I visited a twelve-person firm that builds assembly cells to order, each for a single customer. They stick labels and die-cut pads on by hand and want a label placer with its own feeder, bolted into the cell. They expect to take 60 a year.

**Labels.** Up to 50 x 50 mm and 10 g, on liner up to 55 mm wide. Reels have a 76.2 mm core, are up to 280 mm across and weigh up to 4 kg. Some carry a cover film. Waste liner and film must be collected on the module.

**Job.** The web runs level. The label goes on an upright face, within 0.5 mm, pressed with 25 to 50 N. Whatever presses it must reach at least 30 mm past the rest of the module. Rate: 20 labels a minute.

**Fit.** The rail has a flat top, 200 mm deep. Its M6 screws come up in one row, 115 mm from its front edge, at 0, 65, 205 and 325 mm from the left one, with 6 mm pins at 30 and 235. The rail ends 75 mm left of the first screw; beyond that, 100 mm below its top is free. Room, moving parts and full waste rolls included: 1,000 mm long, 220 deep, 600 above the rail. Two people shouldn't be needed to lift it: 25 kg at most.

**Supply.** 24 V DC, 45 W, and air at 5 bar. The cell has its own guard and stop relay. After a stop nothing may move until a new start.

**Use.** Indoors, two shifts, paper dust. Threading a new web must leave both hands free. Settings are made at the module, from a hand unit that can be unplugged and taken away. Every cell differs a little, so they want to adjust things themselves and buy wearing parts from a catalogue.

**Cost.** They can carry about 6,000 euros a module, and no tooling bill.

The designer's answer:

**From a level web to an upright face**

The label has to turn through 90 degrees and then travel. I could lift it on one linear axis, carry it on a second and turn it on a third. A swinging arm with a slide on it does the same with two actuators, because the slide serves both ends: it dips to pick and runs out to press.

The pad face is 78 mm from the swing axis with the slide drawn in, and the pad is 50 mm across in the plane of the swing. Its corner therefore sweeps √(78² + 25²) = 81.9 mm, 3.9 mm lower than the face. So the axis stands 172 mm above the rail, over a platform at 88.4 mm. The corner clears the platform by 1.7 mm, and the slide dips 5.6 mm to pick. With a 60 mm stroke the pad reaches 138 mm from the axis, 40 mm beyond the end lip.

Servo axes would give free positions, but this job has only two. The cost aim settles it: a stock rack-and-pinion air table, size 10, and a stock twin-rod cylinder. The moving end weighs about 0.3 kg. Even taken wholly at full reach it needs 0.3 x 9.81 x 0.138 = 0.4 N m, against 0.9 N m at 5 bar.

The cylinder gives 78 N at 5 bar, too much for the label, so a regulator holds it to 2 bar: 78 x 2/5 = 31 N. The pad rides on two pins with a spring of about 7.2 N/mm, preloaded by 2.5 mm. It takes the 31 N after another 1.8 mm, within its 3 mm of travel. The pad is acetal, 58 x 50 mm, with 21 holes over a shallow vacuum chamber. At the pick it stops on two lands beside a 52 mm channel, 0.6 mm above the ridges that carry the label, so the slide doesn't crush the adhesive.

**Frame**

Sixty a year with no tooling bill rules out a casting. Stock plate, milled flat and screwed together, lets the firm change one plate for an odd cell. The main plate, outrigger, reel arm, placer plate and feeder side plate hold about 1.7 litres of metal. In steel they would add some 9 kg and break the 25 kg limit, so they are 6061 aluminium, 12.7 and 9.53 mm thick.

The main plate stands on edge on the rail's screws and pins. The side plate stands on the rail too, 94 mm in front, so the feeder doesn't hang from a single row of screws. It also carries the far ends of the feed and pull rollers.

The deck is the exception. Paper is drawn over it for two shifts and wears aluminium away, so it is 304 stainless. That costs about 1.4 kg. Two painted aluminium plates let into it also lie under the web, and will wear first.

**One roller sets the pace**

If two driven rollers both try to meter the web, it tears or goes slack. Only the 50 mm rubber feed roller meters. A NEMA 17 stepper drives it 3:1 by toothed belt: 0.45 x 3 = 1.35 N m at standstill, and I count on 1.0 at speed. The pull roller takes at most 0.2 x 60/28 = 0.43 of that. At 460 degrees/s the web runs at 200 mm/s.

The same motor drives the 25 mm pull roller through 28 teeth. Its surface would run 7% faster, and a slip clutch takes up the difference. Set to 0.2 N m, it keeps 0.2/0.0125 = 16 N in the liner, which draws it round the peel blade while the label runs straight on. The blade is hardened 420 stainless, with its edge blunted to 0.4 mm so that it doesn't cut the liner.

The film winder is belted to the feed shaft, 7% fast when empty and more as its roll grows, and also has a clutch. The liner winder sits more than 350 mm from the feed roller. The film winder's clutch lies in the way of a belt that long, so the liner winder gets its own NEMA 11 stepper and a round belt: 0.12 x 42.5/22.5 = 0.23 N m, with the clutch set to 0.15.

The reel needs only drag. A spring presses a keyed plate on felt with 55 N. At a mean radius of 16.5 mm and a friction of about 0.33 that makes 0.3 N m, and a nut adjusts it. Reel and winders each run in the same kind of turned cartridge, with two 6801 bearings. A 4 kg roll hangs 56 mm ahead of the front bearing and bends the 12 mm journal with 2.2 N m, or 13 MPa. Ribs on sprung acetal fingers grip the core, and a clamped collar sets the width.

For threading, both nips stay open by themselves. A cam lever lifts the pinch yoke and rests past centre. The blue lever opens the pull nip and rests on a ball plunger, whose slope holds 19 x 1.47/0.95 = 29 N against the spring's 13 N there. The lifted yoke bends its overhung shaft hard, an estimated 11 N m, so that shaft is C45: at 8 mm it sees 32 x 11/(π x 0.008³) = 219 MPa, against 340 at yield when normalised.

The measuring wheel would fall back by its weight and keep one hand busy: with encoder and arm it is about 0.2 kg, 50 mm from the pivot, or 0.1 N m. Lifted, its arm clicks on a second ball plunger. The ball presses with 19 N into a 120-degree dimple 34 mm from the pivot, and holds 19 x tan 30° x 0.034 = 0.37 N m. While the wheel runs, the ball stands free in a wider dimple.

To place within 0.5 mm I need to know where the label is. A 56 mm wheel on the web turns a 1,000-line encoder, 0.18 mm a line. A fork sensor finds the gaps, and a fibre sensor sees the label arrive. Dowels locate the platform and placer plate. The swing unit and slide each sit on one round and one diamond pin, so small errors in hole pitch don't jam them.

**Air, wires and a safe stop**

The controller stands behind the main plate under a folded steel cover. Leads that are wired differently have plugs with different numbers of ways. Hoses to the head hang in loops long enough for the swing and the stroke: the vacuum hose has 285 mm for 177. The hand unit has printed nylon shells, which need no mould, and an RJ45 plug.

The stop relay cuts the motors and valves. Both 5/3 valves close in their centres and hold the head where it is, and a dump valve vents their supply. Spring-return valves would be simpler, but they would send the head home at a stop.

**Putting it together**

The film winder's bearings, the feed motor, tie rods and deck go on the main plate first, then the rollers and yoke. The side plate closes the feeder. Outrigger, reel arm, reel and liner winder follow, then belts, board and cover. The placer plate is dressed with its valves and swing unit on the bench and bolted on last, before the slide and pad. All belts lie behind the main plate and the outrigger. The motor and an idler move in slots to tension the toothed ones.

**Against the brief**

- Label, liner and reel sizes: met. The channel is 52 mm wide for 50, the collars guide 55.6 mm for 55, the flange rings are 286 mm across for 280, and the ribs spring from 77.4 mm to the core's 76.2.
- Label and reel weight: met. At 0.6 bar of vacuum the 21 holes hold 4 N, against 0.1 N. The reel's 13 MPa, even trebled at the shoulder, is far below the 190 at which 303 stainless yields. Small labels leave holes open; they are to be tested.
- Reach past the module: met, 40 mm for 30, or 38 mm with the pad spring pressed.
- Pressing force: met, 31 N at 2 bar, between 25 and 50, for a face up to 38 mm past the lip. The regulator can make up for friction in the seals.
- Rate: to be tested. Feeding takes 0.3 s, two swings 0.6 s and the slide 0.45 s. With vacuum and blow-off I expect about 2 s, against 3 s allowed.
- Placing within 0.5 mm: to be tested.
- Room: met. 900 of 1,000 mm long with the slide out and the liner roll full, 199 of 220 deep, 510 of 600 high, and 50 of 100 below the rail.
- Mass: met, 20.4 kg at most, of 25.
- Supply: air met at 5 bar. The 45 W is to be tested; valves and sensors take about 10 W, the controller and motors the rest.
- Stop: holding the head is to be tested, letting its air out is missed. The circuit waits for a new start, but the head rests on air trapped in the cylinders and may creep as that leaks. The air must be let out before service. For that, hand valves must be added before release that vent both sides of swing and slide together, worked from outside the head's reach, since it sinks as they open. It has to be worked out how to tap the four hoses without joining them in normal running, and where valves and hoses find room clear of the swing. If it creeps in the test, swing and slide each need a mechanical lock.
- Hands free for threading: met. Both nips stay open, and the measuring wheel stays up on its ball plunger while the web goes under.
- Removable hand unit: met.
- Dust and two shifts: to be tested, above all on the rubber rollers and the bearings.
- Rail: met for the screws, with holes at 0, 65, 205 and 325 mm in the main plate's underside. The pins aren't shown to fit: two round 6.01 mm holes allow hardly any error in their 205 mm pitch. One must become a slot along the rail.
- Waste kept on the module: met, with the emptying described below.
- Adjusting: met for clutches, reel drag, pressure and air flow.
- Wearing parts from a catalogue: partly missed. Bearings, belts and clutches are; rubber tyres, felt, blade and the deck's painted plates are made to drawing. Before release, the feeder must be redrawn for stock rubber-covered rollers and the drag for a stock felt washer, with speeds and drag worked out again. Would the firm accept spare blades and plates made to drawing?
- No tooling bill: met, no piece needs its own mould or die.
- Cost: not costed; a priced parts list must be set against the 6,000 euros. Stock actuators, milled plate, one shared cartridge and printed shells serve it.

The changes due before release are not in the model yet: it lacks the hand valves, the pin slot and a stop on the regulator, and still has the rubber tyres and felt made to drawing.

Some weak spots stay open. The film roll can grow only 8.5 mm before it meets the feed roller, about 70 m of 0.025 mm film, so it must be emptied several times a reel. The liner roll stops at 78 mm radius, at its idler; a full reel with thick liner needs one emptying midway. Can the firm live with that? If not, the film winder, the idler and the take-up motor close behind it must stand further off. If someone opens the regulator to 5 bar, the slide tilts the swing table with 78 x 0.0264 = 2.1 N m, of the 2.4 it bears. The knob needs a stop at 50 N, or 5 x 50/78 = 3.2 bar. And with a full reel the feed nip, pressed with 23 N, may have to hold back up to 14 N; whether the rubber grips that well on dusty paper needs a test. If it slips, the pull clutch must be set lower.

design.py (build123d, millimetres) builds the pieces and their assembly, and ends with product, the parts list, where each made piece names the folder of its shop programs. Its other words: bodies: what moves as one, the first standing still; joins: how the copies of a body hold; joints: a tree, each at 0 in the pose drawn; holds_by: the pair that keeps a setting, or hand, or load; stops: copies that meet at the end of a range; couples: gears, screws, belts and cables; followers: pushed along until they touch; springs: their two ends; cables: drawn only; order: each copy with the way it comes from, and how far; show: about six seconds of the product at work; limbs: a latch, tab or flap that bends as part of its piece; carries: the load of its use; yearly: how many are made in a year; spec: the ratings, loads, sizes and flows of such a product; drives: what moves each axis; tools: tool points with their payload. Part 1 of 5:

FILE: design.py
"""Label placer with its feeder: reel, belt-driven web feed, peel blade, two winders, and a swinging vacuum head."""

from functools import cache
from math import acos, asin, atan2, cos, degrees, dist, hypot, pi, radians, sin, tan

from build123d import *


# Places on the frame are (x, z). The main plate's front face is y = 0, and the web runs in front of it.
ORIGIN = (0, 0)


def step(start, length, angle, aside=0):
    """The place that lies length along a line from start, and aside to its left."""
    c, s = cos(radians(angle)), sin(radians(angle))
    return (start[0] + length * c - aside * s, start[1] + length * s + aside * c)


def ring(centre, diameter, count, first=0):
    return [step(centre, diameter / 2, first + 360 * k / count) for k in range(count)]


def square(centre, side, angle=0):
    return [step(centre, u * side / 2, angle, v * side / 2) for u in (-1, 1) for v in (-1, 1)]


# Stock and standard parts
PLATE, MID_PLATE, THIN_PLATE, SHEET = 12.7, 9.53, 6.35, 1.52
LEAD_IN, PLAY, PRESS, FLOAT, GLUE_LINE = 0.4, 0.04, 0.03, 0.1, 0.03
GRIP, BEARING_GRIP, RACE_GRIP = 0.02, 0.01, 0.005  # seats of bushes and dowels, and of bearings, are so much under size; journals are k5
SLIP = 0.01  # of each bearing only the ring that turns is tight; the one that stands slides in
PITCH = {2.5: 0.45, 3: 0.5, 4: 0.7, 5: 0.8, 6: 1.0, 10: 1.5, 12: 1.75}
CLEARANCE = {2.5: 2.9, 3: 3.4, 4: 4.5, 5: 5.5}
SUNK_HEAD, NUT_FLATS = {3: 6.72, 4: 8.96}, {5: 8, 10: 16}
BEARINGS = {608: (8, 22, 7), 698: (8, 19, 6), 688: (8, 16, 5), 685: (5, 11, 5), 6801: (12, 21, 5)}
DOWEL_D, PORT_D, PORT_DEPTH, AIR_WAY, HOSE_D = 4, 5, 5, 2.5, 4
DIAMOND_SHANK, DIAMOND_HEAD, DIAMOND_LAND, DIAMOND_ANGLE = 7, 5, 1, 30  # swing unit and slide each sit on one dowel and one diamond pin

# Main plate
WEB_Y = -48
MAIN_LOW, MAIN_HIGH, MAIN_END = 96, 125, 474
MAIN_OUTLINE = [(0, 0), (MAIN_END, 0, 3), (MAIN_END, 58, 8), (535, 70, 3), (535, 103, 3), (492, 103, 8), (478, MAIN_HIGH, 3), (282, MAIN_HIGH, 7),
                (276, 131, 3), (178, 131, 2), (178, MAIN_LOW, 7), (0, MAIN_LOW)]
HOST_SCREWS, HOST_DOWELS = (75, 140, 280, 400), (105, 310)  # M6 and 6 H7 in the underside
GUIDE_PIN_AT, GUIDE_PIN_LENGTH, ROD_D = (30, 67), 86, 9.5
RATING_AT, RATING_SIZE, RATING_THICK = (37, 21), (54, 34), 0.91
RATING_SCREWS = [step(RATING_AT, s, 0) for s in (-22, 22)]
LOOP_CLIP_AT, RECESS_AT, RECESS_SIZE, RECESS_DEPTH = (420, 106), (457, 105), (31, 12), 1

# Outrigger and reel arm
TAKE_UP_AT, OUTRIGGER_SLOPE, OUTRIGGER_HALF, OUTRIGGER_TOP, OUTRIGGER_END = (-196, 28), 29, 23, 150, 97
OUTRIGGER_BOLTS = (12, 86)
REEL_AT, ARM_LEAN, ARM_HALF, ARM_FOOT = (-33, 316), 24, 27.5, 99
ARM_SCREWS, OUTRIGGER_HOLE = [(47, 139), (50, 110), (72, 110)], (-25, 124)
BUNDLE_CLIP_AT = (61, 143)


def on_outrigger(along, up=0):
    return step(TAKE_UP_AT, along, OUTRIGGER_SLOPE, up)


IDLER_AT, WINDER_MOTOR_AT, REGULATOR_AT = on_outrigger(90, 4), on_outrigger(119, 4), on_outrigger(87, 17)
REGULATOR_LUGS = (-10, 10)

# Bearing cartridge of reel and winders
CARTRIDGE_D, CARTRIDGE_LENGTH, CARTRIDGE_FLANGE_D, CARTRIDGE_FLANGE, CARTRIDGE_PCD = 28, 20, 44, 4, 35
SHAFT_D, SHOULDER_D, SHAFT_FLAT, JOURNAL_D = 12, 14.5, 1, 8

# Reel: the hub's ribs spring against a card core of 76.2 mm
FLANGE_THICK, FLANGE_TIP, FLANGE_TIP_R, FLANGE_TAPER, FLANGE_RING, FLANGE_WINDOW = 3, 194, 16, 6.5, 143, 127
FLANGE_VALLEY, FLANGE_SPIKE, FLANGE_PCD = 55, 112, 34
REAR_FLANGE_ANGLE, FRONT_FLANGE_ANGLE = 88, 69
REEL_SHAFT_D, REEL_SHAFT_END_Y, REEL_WIDTH, HUB_Y, HUB_LENGTH, HUB_D, HUB_RIB_D, HUB_RIB_FLANK = 25, -122, 55, -20.5, 25.4, 62, 77.4, 40
FINGER_THICK, FINGER_SLOT, FINGER_ROOT, FINGER_END, HUB_TAPER = 2.4, 6.5, 42, 22, (6, 30)  # root and end in degrees from the rib; taper's length and angle
COLLAR_D, COLLAR_LENGTH, COLLAR_SLIT, COLLAR_SLIT_ANGLE, COLLAR_SCREW = 63, 26, 7, 10, (22, 17.5)
DRAG_D, DRAG_THICK, FELT_BORE, FELT_THICK, FELT_GAP, DRAG_JOURNAL, DRAG_THREAD = 44, 3.04, 22, 3, 2.8, 40, (10, 20)

# Winders
FILM_AT, MANDREL_Y, MANDREL_LENGTH, MANDREL_SCREW, FILM_RECESS = (97, 64), -1, 100, 19, (16, 10)
WINDER_SEAT, MANDREL_BORE, MANDREL_RECESS = 40, 48, (CARTRIDGE_D + 2, 8)
LINER_MANDREL_D, CLASP_WIRE, CLASP_LEG, CLASP_BOW, CLASP_BEND, CLASP_GROOVE, CLASP_NIP, CLASP_TIP, CLASP_FUNNEL = 50, 4, 90, 16, 6, 5, 0.3, 1, (11, 60)
CLASP_SPAN, MANDREL_HOLES, MANDREL_HOLE_ANGLE = LINER_MANDREL_D, (28, 90), 125
FILM_MANDREL_D, FILM_RIM, FILM_FLAT, FILM_STEP, FILM_SEAT = 57, 26, 16, 10, 24
ANCHOR_LENGTH, ANCHOR_WIDTH, ANCHOR_TOP, ANCHOR_ARC, ANCHOR_SEAT, ANCHOR_SCREWS = 12, 36, 16.5, 50, 2.5, (-11, 11)
CLIP_WIDTH, CLIP_THICK, CLIP_BEND, CLIP_ROOT, CLIP_ARCH, CLIP_REACH, CLIP_TIP, CLIP_FLARE = 32, 0.46, 2, 14, (23, 8), 62, 7, 20
LINER_BELT, FILM_BELT, GROOVE_R, GROOVE_IN, PULLEY_RIM, PULLEY_SCREW, PULLEY_ROOM = 2.5, 2, 2, 3.5, 3, 8.5, 0.3
WINDER_PULLEY, TAKE_UP_PULLEY, DRIVE_PULLEY, MOTOR_PULLEY = (30, 11.5), (40, 11.5), (28, 11), (20, 7)  # groove diameter and length
MOTOR_PULLEY_NOSE, MOTOR_PULLEY_SCREW = (14, 15), 9.5
CLUTCH_SLEEVE, CLUTCH_CUP, CLUTCH_NUT, CLUTCH_HUB, SHIM = (12, 12), (26, 7), (22, 2), (18, 6), (14, 1)  # diameters and lengths of the slip clutches
CLUTCH_LENGTH = CLUTCH_SLEEVE[1] + CLUTCH_CUP[1] + CLUTCH_NUT[1] + CLUTCH_HUB[1]
CLUTCH_SCREW = CLUTCH_LENGTH - CLUTCH_HUB[1] / 2
CLUTCH_Y = PLATE + CARTRIDGE_FLANGE + SHIM[1]

# Feeder
FEEDER_WIDTH, DECK_Z = 94, 88
FEED_AT, PULL_AT, LEVER_AT, FEED_MOTOR_AT = (159, 63), (454, 46), (434, 19), (234, 38)
SIDE_Y = -FEEDER_WIDTH - MID_PLATE
SIDE_OUTLINE = [(182, 0, 4), (351, 0, 4), (361, 10, 4), (445, 10, 8), (445, 33.5, 4), (466.5, 33.5, 12), (466.5, 53.5, 12), (407, DECK_Z, 12),
                (135, DECK_Z, 24), (135, 49, 10)]
TIE_RODS = [(198, 70), (198, 11), (301, 70), (341, 12)]
VENT_LOW, VENT_PITCH, VENT_COUNT, VENT_WIDTH, VENT_LEFT, VENT_RIGHT, VENT_WEB, RIB_DEPTH = 20.5, 8.4, 5, 5, 235, 260, (219, 229), 0.8
WINDOW_AT, WINDOW_SIZE = (382, 32), (22, 22)
FEED_MOTOR, WINDER_MOTOR = (42, 48, 31, 3, 24), (28, 51, 23, 2.5, 20)  # NEMA 17 and NEMA 11: side, length, screw square, thread, shaft
MOTOR_PILOT, MOTOR_SHAFT_D, SMALL_FLAT, MOTOR_LEAD_AT, MOTOR_LEAD_HOLE = 22, 5, 0.5, (270, 22), 12.5
FEED_LINE = degrees(atan2(FEED_MOTOR_AT[1] - FEED_AT[1], FEED_MOTOR_AT[0] - FEED_AT[0]))
MOTOR_SUNK, MOTOR_SLIDE = 8.7, (-4, 1.5)  # the motor slides along the feed belt, to fit and to tension it
BELT_IDLER_AT, BELT_IDLER_SLIDE, BELT_IDLER_WIDTH = (344, 68.5), (42, 74), 9  # the idler slides up to tension the pull belt
MOTOR_TEETH, FEED_TEETH, PULL_TEETH, BELT_WIDTH, BELT_THICK, FEED_BELT_Y, PULL_BELT_Y, TOOTHED_HUB = 20, 60, 28, 6, 1.4, 22, 30, 6.5  # GT2
FEED_SHAFT_D, DRUM_D, DRUM_LENGTH, DRUM_HUB, FEED_D, NIP_SQUEEZE = 12, 44, 76, 10, 50, 0.2
PULL_D, PULL_CORE_D, CRIMP_D, NIP_WIDTH, CRIMP_ANGLE = 25, 20, 15.875, 60, -80  # the crimp roller is of 5/8 inch bar
CRIMP_AT = step(PULL_AT, (PULL_D + CRIMP_D) / 2 - NIP_SQUEEZE, CRIMP_ANGLE)
ROCKER_GAP, ROCKER_HUB, ROCKER_EYE, ROCKER_SPRING_X, ROCKER_TAIL, DETENT_TAIL = 1.1, 9, 7.25, -30, 5, (50, 4)
DETENT_AT, PLUNGER_LENGTH, PLUNGER_PROUD, BALL_D, BALL_OUT = step(LEVER_AT, 45, 170), 14, 0.9, 3.5, 1  # an M6 ball plunger props the lifted lever
LEVER_R, LEVER_REACH, LEVER_HEIGHT, LEVER_SOCKET, LEVER_PIN, LEVER_Y = 13, 78, 13, 10, (-52, 7), SIDE_Y - 0.6
BLOCK_AT, BLOCK_SIZE, BLOCK_SCREWS = (412, 45), (42, 14), (-16, 16)
# Springs: outer diameter, wire, coils, free and fitted length
LEVER_SPRING, YOKE_SPRING, PAD_SPRING, DRAG_SPRING = (8, 0.8, 9, 36, 27), (9.6, 1.6, 8, 29, 22), (8, 1.2, 9, 24.5, 22), (18, 1.8, 4, 27, 18)

# A chute leads the liner's end from the pull nip out under the tie rods
CHUTE_Y, CHUTE_TAB, CHUTE_FLANGE, CHUTE_SCREWS, CHUTE_BEND, CHUTE_RAMP, CHUTE_ROOF = (-81, -15), (286, 330), 20, [(294, 14.5), (322, 14.5)], 1.6, 100, 4.7
FLOOR_KNEE, ROOF_KNEE, ROOF_LIP = (350, SHEET / 2), (346, CHUTE_ROOF + SHEET / 2), (192, CHUTE_ROOF + SHEET / 2)
FLOOR_LINE = [(186, SHEET / 2), FLOOR_KNEE, step(FLOOR_KNEE, CHUTE_RAMP, 16)]
ROOF_LINE = [step(ROOF_LIP, 10, 155), ROOF_LIP, ROOF_KNEE, step(ROOF_KNEE, CHUTE_RAMP, 20)]

# Deck and nose
DECK_START, DECK_SHOULDER, DECK_END, NOSE_WIDTH = 213, 424, 446, 82
DECK_SCREWS, DECK_DOWELS, DECK_MID, DECK_HOLE = (260, 330, 400), (280, 365), DECK_Z - PLATE / 2, (306, -88)
PALE_START, PALE_END, PALE_WIDTH = 381, 421, 36.5
GUIDE_START, GUIDE_LENGTH, GUIDE_WIDTH, GUIDE_SCREWS, GUIDE_EDGE = 366, 54, 11, (372, 412), HUB_Y + 0.3
PEEL_X, BLADE_LENGTH, BLADE_THICK, BLADE_BEVEL, BLADE_SCREW_X, BLADE_SCREWS = 462, 30, 3, 25, 439, (-16, -66)
RETURN_ROD_AT, RETURN_ROD, GUIDE_COLLAR = (450, 67), (10, 95), (17, 6)  # a collar stands at each edge of the liner
PLATFORM_START, PLATFORM_END, PLATFORM_Z, PLATFORM_SCREWS, NOSE_SCREW_Z, PLATFORM_SLOT = 465, 562, 88.4, (488, 522), 81, (494, -79)
PLATFORM_DOWELS, CHANNEL = (472, 511), (52, 0.6)  # the pad stops on the lands beside the label's channel, above the blade
GROOVES, GROOVE_PITCH, GROOVE_SIZE = 11, 4.6, (52, 4, 0.5)  # the label lies on the ridges between them
RAIL_SCREWS, RAIL_HEIGHT = (432, 486, 540), 18
LIP_REACH, LIP_THICK, LIP_WIDTH, LIP_ROOT, LIP_SCREWS, LIP_Z = 24, 3, 88, 8, (-14, -74), PLATFORM_Z - CHANNEL[1]
LIP_BEVEL = (3.5, 30)  # length and angle: the pad clears the lip's tip on its full stroke
FIBRE_AT = (488, -6.5)  # x, y

# Pinch yoke, gap sensor, measuring wheel
CORE_D, CORE_LENGTH, PINCH_D, AXLE_SHOULDER, ROLLER_SHOULDER_D = 24, 60, 28, 1, 10.5
IDLER_SPACER = -WEB_Y - CORE_LENGTH / 2 - AXLE_SHOULDER
PINCH_AT = (FEED_AT[0], FEED_AT[1] + (FEED_D + PINCH_D) / 2 - NIP_SQUEEZE)
YOKE_AT, YOKE_Y, YOKE_WIDTH, YOKE_CHEEK, YOKE_BRIDGE, YOKE_LOW, YOKE_HIGH = (221, 101), -88, 86, 9.5, (-8, 21), -11, 10
YOKE_SPRING_AT, YOKE_SPRING_SEAT, YOKE_PLUG, YOKE_SOCKET, YOKE_TAB, YOKE_HOLE = (234, -14), 7, (12, 8), 24, (12, 20, 10), (194, 96)
YOKE_FOOT, YOKE_RELIEF = 16, 1.5  # lifted, the yoke stops on a foot beside the web
# A cam on the upper tie rod lifts the yoke and stays past centre. Lobe, blade and tail as reach, angle and radius
RELEASE_AT, RELEASE_HUB, RELEASE_THICK, RELEASE_THIN, RELEASE_Y = TIE_RODS[0], 9, 15.3, 5.3, 0.2 - FEEDER_WIDTH
RELEASE_LOBE, RELEASE_BLADE, RELEASE_TAIL = (19.4, 125, 4), (34, 114.5, 5), (22, 6, 3)
SENSOR_X, SENSOR_WIDTH, SENSOR_SCREWS = 195, 32, (104, 122)
WHEEL_D, WHEEL_WIDTH, WHEEL_EDGE, WHEEL_Y, WHEEL_PIVOT = 56, 14, 0.8, -40, (246, 121)
WHEEL_BOSS, DISH_D, DISH_DEPTH = 14, 45, 2
WHEEL_AT = (301, DECK_Z + WHEEL_D / 2)
WHEEL_ARM = (WHEEL_AT[0] - WHEEL_PIVOT[0], WHEEL_AT[1] - WHEEL_PIVOT[1])
WHEEL_STOP, WHEEL_LIFT, WHEEL_POCKET, ENCODER_D, ENCODER_LENGTH, ENCODER_PCD, ENCODER_SHAFT_D = 20, 15, 10, 30, 28, 22, 6
WHEEL_CATCH, WHEEL_DIMPLES = (34, -5), (6.6, 3.8)  # a ball plunger's reach and angle from the pivot, and the arm's dimples for it: lowered, lifted

# Rear cover and controller
COVER_HEIGHT, COVER_DEPTH, COVER_BEND = 88, 60, 1.6
COVER_POSTS = [(30, 79), (186, 12), (440, 76), (462, 14)]
BOARD_X, BOARD_Z, BOARD_THICK, BOARD_RAISE = (8, 178), (6, 68), 1.6, 35
BOARD_POSTS = [(28, 11), (48, 63), (172, 11), (112, 33)]
BOARD_TOP_Y = PLATE + BOARD_RAISE + BOARD_THICK
SENSOR_PINS, MOTOR_PINS, SWITCH_PINS, VALVE_PINS = 4, 5, 8, 9  # leads that are wired differently have different plugs
TOP_LEADS = {"take-up": (66, MOTOR_PINS), "valves": (95, VALVE_PINS), "switches": (122, SWITCH_PINS), "encoder": (145, SENSOR_PINS),
             "gap": (165, SENSOR_PINS)}  # x and ways of each JST XH socket at the upper edge
FEED_LEAD_Z, SOCKET_PITCH, SOCKET_DEPTH, SOCKET_HEIGHT, GROMMET_HOLE = 28, 2.5, 11.5, 6, 8
LEAD_Y = BOARD_TOP_Y + SOCKET_HEIGHT / 2
TOP_GROMMETS = [x for x, _ in TOP_LEADS.values()]
LEAD_NOTCH, LEAD_NOTCH_Y, LEAD_LAP, LEAD_SLIT, LEAD_SCREW_Y, CLINCH_HOLE = (54, 175), 58.5, 12, 4.6, 40, 4.2
HOST_Z, HOST_Y, HOST_PINS_X, HOST_LUGS, HOST_MATED, HOST_MOUTH = 37, BOARD_TOP_Y + 6.3, BOARD_X[0] + 9.12, 47.1, 6.5, 5.9  # DB-25
PENDANT_SOCKET_AT, PENDANT_PADS = (36, 43.5), 7.5  # RJ45: the middle of its body, and its pads so far below

# Placer plate and what it carries
SPACER_LENGTH = 12.7
PLACER_Y = PLATE + SPACER_LENGTH
PLACER_BACK = PLACER_Y + MID_PLATE
PLACER_OUTLINE = [(178, 96, 3), (500, 96, 5), (549, 140, 5), (549, 204, 3), (534, 219, 3), (450, 219, 8), (416, 246, 3), (246, 246, 3), (178, 178, 3)]
SPACERS, PLACER_DOWELS, PLACER_DOWEL = [(296, 108), (345, 108), (400, 108), (478, 108)], [(320, 108), (440, 108)], (6, 28)
PLACER_HOLES = [(211, 200), (315, 147)]
PASS_AT, PASS_SIZE = (372, 131), (44, 14)  # way for the hoses
EJECTOR_AT, EJECTOR_SIZE, EJECTOR_SCREWS, THROTTLES = (360, 224), (104, 50, 33), [(-10, -3), (40, -3)], (9, -12)
AMPLIFIER_AT, AMPLIFIER_SCREWS = (485, 208), (-29, 29)
SWITCH_AT, JUNCTION_AT, BOX_SCREWS = (281, 186), (248, 173), (-9, 9)
BLOW_AT, BLOW_ANGLE, BLOW_SCREWS = (189, 175), 45, [(-14, -10), (16, -10)]
VALVES, VALVE_SCREWS = [(372, 214), (395, 214)], (-18, 18)
TEE_AT, TEE_Y, SUPPLY_BLOCK_AT = (104, 166), 0, (399, 172)
DUMP_AT, DUMP_SIZE, DUMP_SCREWS, DUMP_OUTLET = (332, 172), (44, 30, 25), [(-14, -10), (-2, 10)], (8, 0)  # behind the plate

# Head: u runs along the slide from the swing axis, and w across it
SWING_AT, SWING_POSE, SWING_TRAVEL, STROKE, CUSHION = (488, 172), 30, 90, 60, 3
TABLE_D, TABLE_HEIGHT, TABLE_PILOT, TABLE_PCD, SWING_BODY, SWING_SCREWS = 45, 13, 20, 32, (92, 50, 34), [(-30, -13.5), (30, 13.5)]  # size 10 rotary table
SWING_DOWELS, SWING_AIR, SWING_AIR_Z, TABLE_SEAT, TABLE_DOWEL = [(-30, 13.5), (30, -13.5)], (12, 34), -17, 4.5, (0, TABLE_PCD / 2)
SWING_DOWEL_LINE = degrees(atan2(SWING_DOWELS[1][1], SWING_DOWELS[1][0]))
SWING_Y = PLACER_Y - SWING_BODY[2]
BRACKET_OUT = TABLE_HEIGHT - SWING_Y
SLIDE_OUT = BRACKET_OUT + MID_PLATE
SLIDE_TAIL, SLIDE_NOSE, SLIDE_HALF, SLIDE_THICK, SLIDE_SCREWS, SLIDE_DOWELS = -64, 30, 22, 24, (-31, -16), (-44, 24)
ROD_OFFSET, PISTON_D, PISTON_ROD_D, PISTON_LENGTH, END_PLATE, TONGUE_TOP = 11, 10, 6, 8, 8, 34.5
HOSE_PLATE_THICK, HOSE_PLATE_SCREWS, HEAD_CLIPS = 3.42, [(16, 2), (29, 2)], [(2, 21, 0), (25, 21, 0), (28, -9, 180)]
BLOCK_U, CUSHION_BLOCK, CUSHION_SCREWS, PIN_D, PIN_OFFSET, KEEPER = SLIDE_NOSE + END_PLATE, (32, 36, 27), (-10, 10), 6, 12, (3.8, 13)
HOLDER_THICK, HOLDER_POCKET, PAD_SIZE, PAD_THICK, PAD_PITCH = 15, 9, (58, 50), 4, 9.5
HOLDER_U = BLOCK_U + CUSHION_BLOCK[2] + CUSHION - HOLDER_POCKET
SUCTION_HOLE, CHAMBER, PAD_SCREWS, RISER = 2, (43, 44, 1.5), [(x, y) for x in (-24.5, 24.5) for y in (-10, 10)], (-20, 17)
PAD_U = HOLDER_U + HOLDER_THICK + PAD_THICK
VACUUM_PORT = (-21.5, 7)  # across and along the holder's upper side

# Pendant
PENDANT_AT, PENDANT_ANGLE, PENDANT_SIZE, PENDANT_SPLIT, PENDANT_WALL = (-164, -272), 21, (84, 142, 22), 10, 2.2
PENDANT_BOSSES, PENDANT_BOARD, PENDANT_BOARD_Z = [(x, y) for x in (-32, 32) for y in (-63, 63)], (74, 136), 7.4
KEY_SIZE, KEY_PITCH, KEY_CENTRE, SWITCH_HEIGHT, DISPLAY_AT, DISPLAY_WINDOW, CORD_Z = (12, 11), (17, 20), -17, 5, 42, (56, 15), 14
KEY_ROOT, KEY_TILT, MAT_PEG, MAT_PEGS = 11.5, 1.2, 2, [(x, KEY_CENTRE + 18) for x in (-34.8, 34.8)]  # each key bends on a tongue of a mat that sits on two pegs
MAT_HOLE, MAT_SLOT = MAT_PEG + 0.2, MAT_PEG + 0.8  # one peg sits in a hole, the other in a slot
KEYS = [((column - 1.5) * KEY_PITCH[0], KEY_CENTRE + (1.5 - row) * KEY_PITCH[1]) for row in range(4) for column in range(4)]


# Ways of placing. A plate is drawn as seen from the front, with its front face at z = 0.
def front(at=ORIGIN, y=0, angle=0):
    return Pos(at[0], y, at[1]) * Rot(90, 0, 0) * Rot(0, 0, angle)


def rear(at=ORIGIN, y=0, angle=0):
    return front(at, y, angle) * Rot(180, 0, 0)


def over(places, z=0):
    return [Pos(*place, z) for place in places]


def under(places, z=0):
    return [Pos(*place, z) * Rot(180, 0, 0) for place in places]


def facing(way, *points):
    return [Plane(origin=point, z_dir=way).location for point in points]


EAST, WEST, NORTH, SOUTH, UP, DOWN = (1, 0, 0), (-1, 0, 0), (0, 1, 0), (0, -1, 0), (0, 0, 1), (0, 0, -1)
BASE = (Align.CENTER, Align.CENTER, Align.MIN)


# Sketches and features that many pieces share
def outline(corners, plane=Plane.XY):
    """A polygon of corners (x, y) or (x, y, radius)."""
    with BuildSketch(plane) as sketch:
        Polygon(*[corner[:2] for corner in corners], align=None)
        for x, y, *radius in corners:
            if radius:
                fillet(sketch.vertices().sort_by_distance((x, y, 0))[0], radius[0])
    return sketch.sketch


def tangents(a, radius_a, b, radius_b):
    """The four points at which a band round two circles leaves them."""
    way, lean = degrees(atan2(b[1] - a[1], b[0] - a[0])), degrees(acos((radius_a - radius_b) / dist(a, b)))
    return [step(a, radius_a, way - lean), step(b, radius_b, way - lean), step(b, radius_b, way + lean), step(a, radius_a, way + lean)]


def band(*wheels):
    """What a band round these wheels (centre, radius) takes in; they are listed anticlockwise."""
    with BuildSketch() as sketch:
        Polygon(*[corner for a, b in zip(wheels, wheels[1:] + wheels[:1]) for corner in tangents(*a, *b)[:2]], align=None)
        for centre, radius in wheels:
            with Locations(centre):
                Circle(radius)
    return sketch.sketch


def link(a, radius_a, b, radius_b):
    return band((a, radius_a), (b, radius_b))


def inside_corners(sketch):
    edges = sketch.face().outer_wire().order_edges()
    turns = [((a % 1).cross(b % 0).Z * sketch.face().normal_at().Z, a @ 1) for a, b in zip(edges, [*edges[1:], edges[0]])]
    return [sketch.vertices().sort_by_distance(at)[0] for turn, at in turns if turn < -0.01]


def strip(line, thick, bend, plane):
    """The section of a bent strip, from its middle line."""
    with BuildSketch(plane) as sketch:
        with BuildLine():
            FilletPolyline(*line, radius=bend + thick / 2)
        trace(line_width=thick)
    return sketch.sketch


def section(*corners):
    """Half the section of a round piece, from corners (diameter, z)."""
    return Face(Wire.make_polygon([(d / 2, 0, z) for d, z in corners]))


def stepped(start, *steps, bore=0, edge=LEAD_IN):
    """Half the section of a shaft or sleeve from z = start upward: steps of (diameter, length) or (diameter, length, lead-in), chamfered at its ends."""
    corners, z = [], start
    for d, length, *lead in steps:
        corners += [(d - 2 * lead[0], z), (d, z + lead[0])] if lead else [(d, z)]
        corners += [(d, z + length)]
        z += length
    first, last = steps[0][0], steps[-1][0]
    outside = [(first - 2 * edge, start), (first, start + edge), *corners[1:-1], (last, z - edge), (last - 2 * edge, z)]
    inside = [(bore + 2 * edge, z), (bore, z - edge), (bore, start + edge), (bore + 2 * edge, start)] if bore else [(0, z), (0, start)]
    return section(*outside, *inside)


def sink(places, *corners):
    """A round hole at each place, from corners (diameter, depth)."""
    closed = [(0, 0), *corners] + [(0, corners[-1][1])] * bool(corners[-1][0])
    with Locations(*places):
        add(Solid.revolve(section(*[(d, -depth) for d, depth in closed]), 360, Axis.Z), mode=Mode.SUBTRACT)


def point(d):
    return d / 2 / tan(radians(70))


def drill(places, d, depth, blind=False):
    sink(places, (d, 0), (d, depth), *[(0, depth + point(d))] * blind)


def core_hole(size):
    return round(size - PITCH[size] + 0.001, 1)


def tap(places, size, depth):
    """A blind thread, and the core hole that runs on below it."""
    core, floor = core_hole(size), depth + 2 * PITCH[size]
    sink(places, (size, 0), (size, depth), (core, depth), (core, floor), (0, floor + point(core)))


def countersink(places, size, depth):
    sink(places, (SUNK_HEAD[size], 0), (CLEARANCE[size], (SUNK_HEAD[size] - CLEARANCE[size]) / 2), (CLEARANCE[size], depth))


def counterbore(places, size, head, sunk, depth):
    sink(places, (head, 0), (head, sunk), (CLEARANCE[size], sunk), (CLEARANCE[size], depth))


def seat(places, d, depth):
    """A fitted bore with its lead-in."""
    sink(places, (d + 2 * LEAD_IN, 0), (d, LEAD_IN), (d, depth))


def flat(d, depth, z, length):
    """A flat for a set screw, on the +y side of a shaft."""
    with Locations((0, d / 2 - depth, z)):
        Box(d, d, length, align=(Align.CENTER, Align.MIN, Align.CENTER), mode=Mode.SUBTRACT)


def set_screw_hole(size, d, z, bore=0, way=NORTH):
    """A radial thread into the bore; what lies beyond three diameters of it is drilled clear."""
    place, clear = facing(way, (way[0] * d / 2, way[1] * d / 2, z)), (d - bore) / 2 - 3 * size
    drill(place, size, d / 2)
    if bore and clear > 2:
        drill(place, CLEARANCE[size], clear, blind=True)


def block(xs, ys, zs, mode=Mode.ADD):
    with Locations((min(xs), min(ys), min(zs))):
        Box(abs(xs[1] - xs[0]), abs(ys[1] - ys[0]), abs(zs[1] - zs[0]), align=(Align.MIN,) * 3, mode=mode)


def boss(places, d, height, mode=Mode.ADD):
    with Locations(*places):
        Cylinder(d / 2, height, align=BASE, mode=mode)


def hexagon(places, across, height, mode=Mode.ADD):
    with Locations(*places):
        add(Solid.extrude(Face(Wire.make_polygon(ring(ORIGIN, across / cos(pi / 6), 6))), (0, 0, height)), mode=mode)


def cartridge_screws(at):
    return ring(at, CARTRIDGE_PCD, 3, 30)


def cartridge_seat(at):
    seat(under([at], -PLATE), CARTRIDGE_D, PLATE)
    drill(over(cartridge_screws(at)), 3, PLATE)


def roller_seats(places, thick):
    """Seats of the feed and pull rollers' bearings, each with a lip for the outer ring."""
    for place, name in zip(places, (608, 698)):
        _, outside, width = BEARINGS[name]
        seat([place], outside + SLIP, width)
        drill([place], outside - 2.5, thick)


def relative(centre, offsets, angle=0):
    return [step(centre, u, angle, v) for u, v in offsets]


WHEEL_STOP_AT = step(WHEEL_PIVOT, WHEEL_STOP, 0)
WHEEL_CATCH_AT = step(WHEEL_PIVOT, *WHEEL_CATCH)
SENSOR_HOLES = [(SENSOR_X, z) for z in SENSOR_SCREWS]
DECK_HOLES = [(x, DECK_MID) for x in DECK_SCREWS]
DOWEL_HOLES = [(x, DECK_MID) for x in DECK_DOWELS]
PLATFORM_HOLES = [(x, NOSE_SCREW_Z) for x in PLATFORM_SCREWS]
PLATFORM_DOWEL_HOLES = [(x, NOSE_SCREW_Z) for x in PLATFORM_DOWELS]
RAIL_HOLES = [(x, NOSE_SCREW_Z) for x in RAIL_SCREWS]
BLOCK_HOLES = [step(BLOCK_AT, s, 0) for s in BLOCK_SCREWS]
REGULATOR_HOLES = [step(REGULATOR_AT, s, OUTRIGGER_SLOPE) for s in REGULATOR_LUGS]
BOX_HOLES = [step(at, s, 0) for at in (SWITCH_AT, JUNCTION_AT, SUPPLY_BLOCK_AT) for s in BOX_SCREWS] + [step(AMPLIFIER_AT, s, 0) for s in AMPLIFIER_SCREWS]
VALVE_HOLES = [step(at, s, 90) for at in VALVES for s in VALVE_SCREWS]
FLANGE_HOLES = ring(ORIGIN, FLANGE_PCD, 4, 45)
TABLE_HOLES = ring(ORIGIN, TABLE_PCD, 4, 45)
ENCODER_HOLES = ring(ORIGIN, ENCODER_PCD, 3, 90)
SWING_HOSES = [(SWING_AT[0] + x, SWING_AT[1] - SWING_BODY[1] / 2 - 8) for x in SWING_AIR]
DUMP_HOSE = relative(DUMP_AT, [DUMP_OUTLET])[0]


# Frame
def make_main_plate():
    side, _, holes, thread, _ = FEED_MOTOR
    travel, motor = MOTOR_SLIDE[1] - MOTOR_SLIDE[0], step(FEED_MOTOR_AT, sum(MOTOR_SLIDE) / 2, FEED_LINE)
    rise, idler = BELT_IDLER_SLIDE[1] - BELT_IDLER_SLIDE[0], (BELT_IDLER_AT[0], sum(BELT_IDLER_SLIDE) / 2)
    with BuildPart() as plate:
        extrude(outline(MAIN_OUTLINE), PLATE, dir=DOWN)
        with BuildSketch():
            with Locations(motor):
                RectangleRounded(side + 1 + travel, side + 1, 3.5, rotation=FEED_LINE)
            with Locations(idler):
                SlotCenterToCenter(rise, NUT_FLATS[5] + 0.2, rotation=90)
        extrude(amount=-MOTOR_SUNK, mode=Mode.SUBTRACT)
        with BuildSketch():
            with Locations(motor):
                SlotCenterToCenter(travel, MOTOR_PILOT + 0.2, rotation=FEED_LINE)
            with Locations(*square(motor, holes, FEED_LINE)):
                SlotCenterToCenter(travel, CLEARANCE[thread], rotation=FEED_LINE)
            with Locations(idler):
                SlotCenterToCenter(rise, CLEARANCE[5], rotation=90)
        extrude(amount=-PLATE, mode=Mode.SUBTRACT)
        with BuildSketch():
            with Locations(RECESS_AT):
                SlotOverall(*RECESS_SIZE)
        extrude(amount=-RECESS_DEPTH, mode=Mode.SUBTRACT)
        roller_seats(over([FEED_AT, PULL_AT]), PLATE)
        cartridge_seat(FILM_AT)
        seat(over([LEVER_AT]), 10 - GRIP, PLATE)
        seat(over([YOKE_AT]), 12 - GRIP, PLATE)
        seat(over([RETURN_ROD_AT]), RETURN_ROD[0] - GRIP, PLATE)
        drill(over([MOTOR_LEAD_AT]), MOTOR_LEAD_HOLE, PLATE)
        drill(over(DOWEL_HOLES + PLATFORM_DOWEL_HOLES), DOWEL_D + PLAY / 2, PLATE)
        drill(over([WHEEL_STOP_AT]), DOWEL_D - GRIP, PLATE)
        drill(over([*TIE_RODS, *DECK_HOLES, *PLATFORM_HOLES, *SENSOR_HOLES]), CLEARANCE[4], PLATE)
        drill(over([GUIDE_PIN_AT]), CLEARANCE[5], PLATE)
        drill(over([WHEEL_PIVOT]), 5, PLATE)
        drill(over([DETENT_AT, WHEEL_CATCH_AT]), 6, PLATE)
        tap(over([*RATING_SCREWS, LOOP_CLIP_AT]), 3, 7)
        tap(over(CHUTE_SCREWS), 3, 8.5)
        tap(under(BOARD_POSTS, -PLATE), 3, 7.5)
        tap(under(COVER_POSTS, -PLATE), 4, 8)
        tap(under(SPACERS, -PLATE), 5, 9.2)
        drill(under(PLACER_DOWELS, -PLATE), PLACER_DOWEL[0] - GRIP, 9, blind=True)
        tap(facing(NORTH, *[(x, MAIN_LOW, -PLATE / 2) for x in OUTRIGGER_BOLTS]), 5, 13)
        tap(facing(SOUTH, *[(x, 0, -PLATE / 2) for x in HOST_SCREWS]), 6, 12)
        drill(facing(SOUTH, *[(x, 0, -PLATE / 2) for x in HOST_DOWELS]), 6.01, 10, blind=True)
    return plate.part


def make_outrigger():
    def edge_at(z, side):
        start = on_outrigger(0, side * OUTRIGGER_HALF)
        return step(start, (z - start[1]) / sin(radians(OUTRIGGER_SLOPE)), OUTRIGGER_SLOPE)

    with BuildPart() as plate:
        with BuildSketch():
            add(outline([on_outrigger(0, -OUTRIGGER_HALF), (*edge_at(MAIN_LOW, -1), 10), (OUTRIGGER_END, MAIN_LOW), (OUTRIGGER_END, OUTRIGGER_TOP, 2),
                         (*edge_at(OUTRIGGER_TOP, 1), 30), on_outrigger(0, OUTRIGGER_HALF)]))
            with Locations(TAKE_UP_AT):
                Circle(OUTRIGGER_HALF)
        extrude(amount=-PLATE)
        cartridge_seat(TAKE_UP_AT)
        drill(over([WINDER_MOTOR_AT]), MOTOR_PILOT + 0.2, PLATE)
        drill(over(square(WINDER_MOTOR_AT, WINDER_MOTOR[2], OUTRIGGER_SLOPE)), CLEARANCE[WINDER_MOTOR[3]], PLATE)
        drill(over([IDLER_AT, OUTRIGGER_HOLE]), CLEARANCE[5], PLATE)
        drill(over(ARM_SCREWS[:1]), 5, PLATE)
        tap(under(ARM_SCREWS[1:], -PLATE), 5, 9.2)
        tap(over([BUNDLE_CLIP_AT]), 3, 7)
        tap(under(REGULATOR_HOLES, -PLATE), 4, 8.5)
        drill(facing(NORTH, *[(x, OUTRIGGER_TOP, -PLATE / 2) for x in OUTRIGGER_BOLTS]), CLEARANCE[5], OUTRIGGER_TOP - MAIN_LOW)
    return plate.part


def make_reel_arm():
    tops = [step(REEL_AT, side * ARM_HALF, ARM_LEAN) for side in (-1, 1)]
    feet = [(x + (z - ARM_FOOT) * tan(radians(ARM_LEAN)), ARM_FOOT, 3) for x, z in tops]
    with BuildPart() as arm:
        with BuildSketch():
            add(outline([tops[0], *feet, tops[1]]))
            with Locations(REEL_AT):
                Circle(ARM_HALF)
        extrude(amount=-PLATE)
        cartridge_seat(REEL_AT)
        drill(over(ARM_SCREWS), CLEARANCE[5], PLATE)
    return arm.part


def make_placer_plate():
    with BuildPart() as plate:
        extrude(outline(PLACER_OUTLINE), MID_PLATE, dir=DOWN)
        with BuildSketch():
            with Locations(PASS_AT):
                SlotOverall(*PASS_SIZE)
        extrude(amount=-MID_PLATE, mode=Mode.SUBTRACT)
        drill(over([*SWING_HOSES, DUMP_HOSE]), 9, MID_PLATE)
        drill(over(SPACERS), CLEARANCE[5], MID_PLATE)
        drill(over(PLACER_DOWELS), PLACER_DOWEL[0] + PLAY / 2, MID_PLATE)
        drill(over(PLACER_HOLES), CLEARANCE[4], MID_PLATE)
        drill(over(BOX_HOLES), CLEARANCE[3], MID_PLATE)
        drill(over(relative(SWING_AT, SWING_SCREWS)), 5, MID_PLATE)
        drill(over(relative(SWING_AT, SWING_DOWELS)), DOWEL_D - GRIP, MID_PLATE)
        drill(over(relative(EJECTOR_AT, EJECTOR_SCREWS)), 4, MID_PLATE)
        drill(over(VALVE_HOLES + relative(BLOW_AT, BLOW_SCREWS, BLOW_ANGLE) + relative(DUMP_AT, DUMP_SCREWS)), 3, MID_PLATE)
    return plate.part


def spacer(d, length, bore):
    with BuildPart() as tube:
        revolve(stepped(0, (d, length), bore=bore, edge=min(LEAD_IN, (d - bore) / 8)), Axis.Z)
    return tube.part


def make_placer_spacer():
    return spacer(15, SPACER_LENGTH, CLEARANCE[5])


def make_rating_plate():
    with BuildPart() as plate:
        with BuildSketch():
            with Locations(RATING_AT):
                RectangleRounded(*RATING_SIZE, 2)
        extrude(amount=RATING_THICK)
        drill(over(RATING_SCREWS, RATING_THICK), CLEARANCE[3], RATING_THICK)
    return plate.part


COVER_Y, COVER_WALL = PLATE + COVER_DEPTH, COVER_DEPTH - 0.3
HOST_WINDOW, PENDANT_WINDOW = (56, 18), (24, 30)
LEAD_SCREWS = [(x + side * LEAD_LAP / 2, LEAD_SCREW_Y) for x, side in zip(LEAD_NOTCH, (-1, 1))]


def make_rear_cover():
    """A tray over belts and controller; its floor's inner face is z = 0. Its notch lets it off past the leads."""
    def channel(width):
        return [(0, -SHEET, COVER_BEND + SHEET), (width, -SHEET, COVER_BEND + SHEET), (width, COVER_WALL), (width - SHEET, COVER_WALL),
                (width - SHEET, 0, COVER_BEND), (SHEET, 0, COVER_BEND), (SHEET, COVER_WALL), (0, COVER_WALL)]

    inset = COVER_BEND + SHEET
    with BuildPart() as cover:
        extrude(outline(channel(COVER_HEIGHT), Plane.YZ.offset(inset)), MAIN_END - 2 * inset, dir=EAST)
        extrude(outline(channel(MAIN_END), Plane.XZ.offset(-inset)), COVER_HEIGHT - 2 * inset, dir=NORTH)
        drill(over(COVER_POSTS), CLEARANCE[4], SHEET)
        block(LEAD_NOTCH, (COVER_HEIGHT - SHEET, COVER_HEIGHT), (COVER_Y - LEAD_NOTCH_Y, COVER_WALL), Mode.SUBTRACT)
        drill(facing(NORTH, *[(x, COVER_HEIGHT, COVER_Y - y) for x, y in LEAD_SCREWS]), CLINCH_HOLE, SHEET)
        with BuildSketch(Plane.YZ):
            with Locations((HOST_Z, COVER_Y - HOST_Y)):
                RectangleRounded(*HOST_WINDOW, 2)
        extrude(amount=SHEET, mode=Mode.SUBTRACT)
        with BuildSketch():
            with Locations(PENDANT_SOCKET_AT):
                RectangleRounded(*PENDANT_WINDOW, 2)
            with Locations(*cover_vents()):
                SlotOverall(*COVER_VENT, rotation=90)
        extrude(amount=-SHEET, mode=Mode.SUBTRACT)
    return cover.part


COVER_VENT = (40, 4)


def cover_vents():
    return [(70 + 10 * k, 38) for k in range(10)]


def make_lead_plate():
    """Shuts the cover's notch. Each lead slips into it from behind, with its plug on."""
    left, right, back = LEAD_NOTCH[0] - LEAD_LAP, LEAD_NOTCH[1] + LEAD_LAP, LEAD_NOTCH_Y + LEAD_LAP
    with BuildPart() as plate:
        with BuildSketch():
            add(outline([(left, COVER_Y - COVER_WALL, 2), (right, COVER_Y - COVER_WALL, 2), (right, back, 2), (left, back, 2)]))
            with Locations(*[(x, LEAD_Y) for x in TOP_GROMMETS]):
                Circle(GROMMET_HOLE / 2, mode=Mode.SUBTRACT)
                Rectangle(LEAD_SLIT, back, align=(Align.CENTER, Align.MIN), mode=Mode.SUBTRACT)
        extrude(amount=SHEET)
        drill(over(LEAD_SCREWS, SHEET), CLEARANCE[3], SHEET)
    return plate.part


def make_controller_board():
    """Drawn as seen from behind the machine, parts up."""
    with BuildPart() as board:
        with BuildSketch():
            with Locations((sum(BOARD_X) / 2, -sum(BOARD_Z) / 2)):
                Rectangle(BOARD_X[1] - BOARD_X[0], BOARD_Z[1] - BOARD_Z[0])
        extrude(amount=BOARD_THICK)
        lugs = [(HOST_PINS_X, HOST_Z + side * HOST_LUGS / 2) for side in (-1, 1)]
        drill(over([(x, -z) for x, z in BOARD_POSTS + lugs], BOARD_THICK), 3.2, BOARD_THICK)
    return board.part


# Reel and winders
def make_cartridge():
    _, outside, width = BEARINGS[6801]
    with BuildPart() as housing:
        revolve(stepped(-CARTRIDGE_FLANGE, (CARTRIDGE_FLANGE_D, CARTRIDGE_FLANGE), (CARTRIDGE_D - PLAY, CARTRIDGE_LENGTH), bore=outside - 2), Axis.Z)
        seat(over([ORIGIN], CARTRIDGE_LENGTH) + under([ORIGIN], -CARTRIDGE_FLANGE), outside + SLIP, width + FLOAT)
        countersink(under(cartridge_screws(ORIGIN), -CARTRIDGE_FLANGE), 3, CARTRIDGE_FLANGE)
    return housing.part


BEARING_SPAN = CARTRIDGE_LENGTH + CARTRIDGE_FLANGE
REEL_SHOULDER_Y, WINDER_SHOULDER_Y = 2 * PLATE - CARTRIDGE_LENGTH, PLATE - CARTRIDGE_LENGTH
RIB_ANGLE, HUB_NOSE_D = 90 - FINGER_END, HUB_RIB_D - 2 * HUB_TAPER[0] * tan(radians(HUB_TAPER[1]))
HUB_HOLES = ring(ORIGIN, FLANGE_PCD, 4, RIB_ANGLE)


def make_cartridge_spacer():
    """The rear inner ring is pressed up to it, and the balls stay free."""
    return spacer(SHOULDER_D, BEARING_SPAN - 2 * BEARINGS[6801][2], SHAFT_D + 2 * FLOAT)


THREAD_RELIEF = (7.7, 3)


def make_reel_shaft():
    """Its tail has a flat for the drag plate, and a thread for the nut that sets the drag."""
    tail, keyed = DRAG_THREAD[1] + THREAD_RELIEF[1] + DRAG_JOURNAL, DRAG_JOURNAL - BEARING_SPAN - 1
    with BuildPart() as shaft:
        revolve(stepped(-tail, DRAG_THREAD, THREAD_RELIEF, (SHAFT_D + RACE_GRIP, DRAG_JOURNAL, LEAD_IN), (SHOULDER_D, 1.5),
                        (REEL_SHAFT_D - PLAY, REEL_SHOULDER_Y - REEL_SHAFT_END_Y - 1.5), edge=1), Axis.Z)
        flat(REEL_SHAFT_D, SHAFT_FLAT, REEL_SHOULDER_Y - HUB_Y + HUB_LENGTH, HUB_LENGTH + 10)
        flat(SHAFT_D, SHAFT_FLAT, keyed / 2 - DRAG_JOURNAL, keyed)
    return shaft.part


def make_reel_hub():
    """Each rib stands on a finger that gives 0.6. Two hubs carry the widest roll; for one of 25 or less, the front hub is left off."""
    middle, beyond = HUB_D / 2 - FINGER_THICK - FINGER_SLOT / 2, 2 * HUB_RIB_D - HUB_NOSE_D
    with BuildSketch() as slot:
        SlotArc(CenterArc(ORIGIN, middle, -FINGER_ROOT, FINGER_ROOT + FINGER_END, mode=Mode.PRIVATE), FINGER_SLOT)
        with Locations(step(ORIGIN, middle, FINGER_END)):
            Rectangle(HUB_D / 2, FINGER_SLOT, rotation=FINGER_END, align=(Align.MIN, Align.CENTER))
    with BuildPart() as hub:
        with BuildSketch() as sketch:
            Circle(HUB_D / 2)
            apex = (HUB_RIB_D / 2 + 2 * (1 / sin(radians(HUB_RIB_FLANK)) - 1), 0)
            with PolarLocations(0, 4, RIB_ANGLE):
                add(outline([(*apex, 2), step(apex, 20, 180 - HUB_RIB_FLANK), step(apex, 20, 180 + HUB_RIB_FLANK)]))
            fillet([v for v in sketch.vertices() if abs(hypot(v.X, v.Y) - HUB_D / 2) < 0.01 and abs(v.Y) > 1], 4)
            with PolarLocations(0, 4, RIB_ANGLE):
                add(slot.sketch, mode=Mode.SUBTRACT)
        extrude(amount=HUB_LENGTH)
        revolve(section((HUB_NOSE_D, HUB_LENGTH), (beyond, HUB_LENGTH), (beyond, HUB_LENGTH - 2 * HUB_TAPER[0])), Axis.Z, mode=Mode.SUBTRACT)
        seat(under([ORIGIN]), REEL_SHAFT_D, HUB_LENGTH)
        tap(under(HUB_HOLES), 3, 8.5)
        set_screw_hole(5, 2 * middle, HUB_LENGTH / 2)
    return hub.part


def make_reel_flange():
    half = lambda r: FLANGE_TIP_R / cos(radians(FLANGE_TAPER)) + (FLANGE_TIP - FLANGE_TIP_R - r) * tan(radians(FLANGE_TAPER))
    valley, far = (FLANGE_VALLEY, half(FLANGE_VALLEY)), (FLANGE_RING, half(FLANGE_RING))
    with BuildSketch() as window:
        add(outline([(*valley, 9), far, (FLANGE_RING, FLANGE_RING), far[::-1], (*valley[::-1], 9), (*step(ORIGIN, FLANGE_SPIKE, 45), 3)]))
        Circle(FLANGE_WINDOW, mode=Mode.INTERSECT)
        fillet([v for v in window.vertices() if hypot(v.X, v.Y) > FLANGE_WINDOW - 0.1], 4)
    with BuildPart() as flange:
        with BuildSketch() as sketch:
            Circle(FLANGE_RING)
            with PolarLocations(0, 4):
                add(link(ORIGIN, half(0) * cos(radians(FLANGE_TAPER)), (FLANGE_TIP - FLANGE_TIP_R, 0), FLANGE_TIP_R))
            fillet([v for v in sketch.vertices() if abs(hypot(v.X, v.Y) - FLANGE_RING) < 0.01], 4)
            with PolarLocations(0, 4):
                add(window.sketch, mode=Mode.SUBTRACT)
            Circle(REEL_SHAFT_D / 2 + 0.2, mode=Mode.SUBTRACT)
        extrude(amount=-FLANGE_THICK)
        drill(over(FLANGE_HOLES), CLEARANCE[3], FLANGE_THICK)
    return flange.part


COLLAR_SCREW_SEAT = Rot(0, 0, COLLAR_SLIT_ANGLE) * facing(NORTH, (COLLAR_SCREW[0], 10, COLLAR_SCREW[1]))[0]


def make_reel_collar():
    """A slit collar: its screw draws it shut on the shaft, and sets the reel's width."""
    with BuildPart() as collar:
        revolve(stepped(0, (COLLAR_D, COLLAR_LENGTH), bore=REEL_SHAFT_D), Axis.Z)
        with Locations(Rot(0, 0, COLLAR_SLIT_ANGLE)):
            block((0, COLLAR_D), (-COLLAR_SLIT / 2, COLLAR_SLIT / 2), (0, COLLAR_LENGTH), Mode.SUBTRACT)
        counterbore([COLLAR_SCREW_SEAT * Pos(0, 0, 20)], 5, 9.5, 20, 30)
        tap([COLLAR_SCREW_SEAT], 5, 26.5)
        tap(under(FLANGE_HOLES), 3, 8)
    return collar.part


def make_drag_plate():
    """It turns with the shaft and slides on it. A spring presses it on the felt with 55 N, for a drag of 0.3 N m."""
    with BuildSketch() as hole:
        Circle(SHAFT_D / 2 + 2 * FLOAT)
        with Locations((0, SHAFT_D / 2 - SHAFT_FLAT + 2 * FLOAT)):
            Rectangle(SHAFT_D, SHAFT_D, align=(Align.CENTER, Align.MIN), mode=Mode.SUBTRACT)
    with BuildPart() as plate:
        with BuildSketch():
            Circle(DRAG_D / 2)
            add(hole.sketch, mode=Mode.SUBTRACT)
        extrude(amount=DRAG_THICK)
    return plate.part


def make_drag_felt():
    """Glued on the cartridge's back, with a notch at each screw."""
    with BuildPart() as felt:
        with BuildSketch():
            Circle(DRAG_D / 2)
            Circle(FELT_BORE / 2, mode=Mode.SUBTRACT)
            with PolarLocations(CARTRIDGE_PCD / 2 + 3.5, 3, 30):
                SlotCenterToCenter(7, 7.5, mode=Mode.SUBTRACT)
        extrude(amount=FELT_THICK)
    return felt.part


def make_winder_shaft():
    tail = SHIM[1] + CLUTCH_LENGTH + FLOAT
    with BuildPart() as shaft:
        revolve(stepped(FLOAT - BEARING_SPAN - tail, (JOURNAL_D - PLAY / 2, tail), (SHAFT_D + RACE_GRIP, BEARING_SPAN - FLOAT, LEAD_IN),
                        (SHOULDER_D - PLAY, WINDER_SEAT)), Axis.Z)
        flat(SHOULDER_D, SHAFT_FLAT, WINDER_SHOULDER_Y - MANDREL_Y + MANDREL_SCREW, 10)
        flat(JOURNAL_D, SMALL_FLAT, -BEARING_SPAN - SHIM[1] - CLUTCH_LENGTH / 2 - 1, CLUTCH_LENGTH + 1.6)
    return shaft.part


def mandrel(d):
    """A mandrel's blank: it covers the cartridge's nose, and is set on the shaft's flat from the +x side."""
    revolve(stepped(0, (d, MANDREL_LENGTH), edge=1), Axis.Z)
    drill(under([ORIGIN]), *MANDREL_RECESS)
    drill(under([ORIGIN]), SHOULDER_D, MANDREL_BORE, blind=True)
    set_screw_hole(5, d, MANDREL_SCREW, SHOULDER_D, EAST)


CLASP_MOUTHS = [(0, side * CLASP_SPAN / 2) for side in (-1, 1)]
FUNNEL_DEPTH = CLASP_FUNNEL[0] / 2 / tan(radians(CLASP_FUNNEL[1] / 2))

def make_liner_mandrel():
    floor = (CLASP_SPAN - CLASP_WIRE) / 2 + CLASP_NIP
    with BuildPart() as roller:
        mandrel(LINER_MANDREL_D)
        for side in (-1, 1):
            block((-CLASP_GROOVE / 2, CLASP_GROOVE / 2), (side * floor, side * LINER_MANDREL_D), (0, MANDREL_LENGTH), Mode.SUBTRACT)
        sink(over(CLASP_MOUTHS, MANDREL_LENGTH), (CLASP_FUNNEL[0], 0), (0, FUNNEL_DEPTH))
        way = (*step(ORIGIN, 1, MANDREL_HOLE_ANGLE), 0)
        drill(facing(way, *[(*step(ORIGIN, LINER_MANDREL_D / 2, MANDREL_HOLE_ANGLE), z) for z in MANDREL_HOLES]), 6.5, 5, blind=True)
    return roller.part


def make_clasp():
    """A hairpin that nips the liner's end. The roll is wound over its legs, which stand 2 proud: drawn out, it leaves the roll slack."""
    with BuildPart() as clasp:
        with BuildLine(Plane.YZ) as path:
            half = CLASP_SPAN / 2
            FilletPolyline((-half, -CLASP_LEG), (-half, CLASP_BOW), (half, CLASP_BOW), (half, -CLASP_LEG), radius=CLASP_BEND)
        with BuildSketch(Plane(origin=(0, -half, -CLASP_LEG))):
            Circle(CLASP_WIRE / 2)
        sweep(path=path.line)
        chamfer(clasp.edges().group_by(Axis.Z)[0], CLASP_TIP)
    return clasp.part


def make_film_mandrel():
    across = (-FILM_MANDREL_D, FILM_MANDREL_D)
    with BuildPart() as roller:
        mandrel(FILM_MANDREL_D)
        drill(over([ORIGIN], MANDREL_LENGTH), *FILM_RECESS)
        block(across, (FILM_FLAT, FILM_MANDREL_D), (FILM_RIM, MANDREL_LENGTH), Mode.SUBTRACT)
        block(across, (FILM_STEP, FILM_MANDREL_D), (MANDREL_LENGTH - FILM_SEAT, MANDREL_LENGTH), Mode.SUBTRACT)
        tap(facing(NORTH, *[(x, FILM_STEP, MANDREL_LENGTH - ANCHOR_LENGTH / 2) for x in ANCHOR_SCREWS]), 3, 7)
    return roller.part


CLIP_KNEE = (CLIP_REACH, FILM_FLAT - FILM_STEP + CLIP_THICK / 2 + 0.05)
CLIP_LINE = [(0, CLIP_THICK / 2), (CLIP_ROOT, CLIP_THICK / 2), CLIP_ARCH, CLIP_KNEE, step(CLIP_KNEE, CLIP_TIP, CLIP_FLARE)]
ANCHOR_HOLES = [(ANCHOR_LENGTH / 2, y) for y in ANCHOR_SCREWS]


def make_film_clip():
    """A leaf that presses the film's end on the mandrel's flat; x runs back from the mandrel's nose."""
    with BuildPart() as leaf:
        extrude(strip(CLIP_LINE, CLIP_THICK, CLIP_BEND, Plane.XZ), CLIP_WIDTH / 2, both=True)
        drill(over(ANCHOR_HOLES, CLIP_THICK), CLEARANCE[3], CLIP_THICK)
    return leaf.part


def make_clip_anchor():
    """It lies lower than the clip, so that the roll of film slides off over it."""
    with BuildPart() as anchor:
        with BuildSketch():
            with Locations((0, ANCHOR_TOP - ANCHOR_ARC)):
                Circle(ANCHOR_ARC)
            with Locations((0, FILM_STEP + CLIP_THICK)):
                Rectangle(ANCHOR_WIDTH, ANCHOR_TOP, align=(Align.CENTER, Align.MIN), mode=Mode.INTERSECT)
        extrude(amount=-ANCHOR_LENGTH)
        counterbore(facing(NORTH, *[(x, ANCHOR_TOP, -ANCHOR_LENGTH / 2) for x in ANCHOR_SCREWS]), 3, 6, ANCHOR_TOP - FILM_STEP - CLIP_THICK - ANCHOR_SEAT, ANCHOR_TOP)
    return anchor.part


def belt_groove(d):
    """The round belt's groove, to the diameter d."""
    with BuildSketch(Plane.XZ) as sketch:
        with Locations((d / 2 + 2 * GROOVE_R, GROOVE_IN)):
            SlotOverall(4 * GROOVE_R, 2 * GROOVE_R)
    return sketch.sketch


def cord_pulley(d, length, bore):
    """Its set screw lies beside the groove."""
    with BuildPart() as pulley:
        revolve(stepped(0, (d + 2 * PULLEY_RIM, length), bore=bore + PLAY / 2), Axis.Z)
        revolve(belt_groove(d), Axis.Z, mode=Mode.SUBTRACT)
        set_screw_hole(3, d + 2 * PULLEY_RIM, PULLEY_SCREW)
    return pulley.part


def make_winder_pulley():
    return cord_pulley(*WINDER_PULLEY, CLUTCH_SLEEVE[0])


def make_take_up_pulley():
    return cord_pulley(*TAKE_UP_PULLEY, CLUTCH_SLEEVE[0])


def make_drive_pulley():
    return cord_pulley(*DRIVE_PULLEY, JOURNAL_D)


def make_motor_pulley():
    """Its nose reaches into the outrigger, along the motor's shaft."""
    d, length = MOTOR_PULLEY
    with BuildPart() as pulley:
        revolve(stepped(0, (d + 2 * PULLEY_RIM, length), MOTOR_PULLEY_NOSE, bore=MOTOR_SHAFT_D + PLAY / 2), Axis.Z)
        revolve(belt_groove(d), Axis.Z, mode=Mode.SUBTRACT)
        set_screw_hole(3, MOTOR_PULLEY_NOSE[0], MOTOR_PULLEY_SCREW)
    return pulley.part


def make_guide_pin():
    with BuildPart() as pin:
        revolve(stepped(0, (ROD_D, GUIDE_PIN_LENGTH), edge=0.8), Axis.Z)
        tap(under([ORIGIN]), 5, 10)
    return pin.part


def make_roller_core():
    _, outside, width = BEARINGS[688]
    with BuildPart() as core:
        revolve(stepped(0, (CORE_D, CORE_LENGTH), bore=outside - 2), Axis.Z)
        seat(over([ORIGIN], CORE_LENGTH) + under([ORIGIN]), outside - BEARING_GRIP, width + FLOAT)
    return core.part


def make_roller_spacer():
    """It carries the screw's force from one inner ring to the other."""
    return spacer(ROLLER_SHOULDER_D, CORE_LENGTH - 2 * BEARINGS[688][2], JOURNAL_D + 2 * FLOAT)


def make_idler_spacer():
    return spacer(12, IDLER_SPACER, CLEARANCE[5])


AXLE_LENGTH = AXLE_SHOULDER + CORE_LENGTH - 3 * FLOAT


def make_roller_axle():
    with BuildPart() as axle:
        revolve(stepped(0, (ROLLER_SHOULDER_D, AXLE_SHOULDER), (JOURNAL_D - SLIP, AXLE_LENGTH - AXLE_SHOULDER), edge=0.3), Axis.Z)
        tap(under([ORIGIN]) + over([ORIGIN], AXLE_LENGTH), 5, 10)
    return axle.part
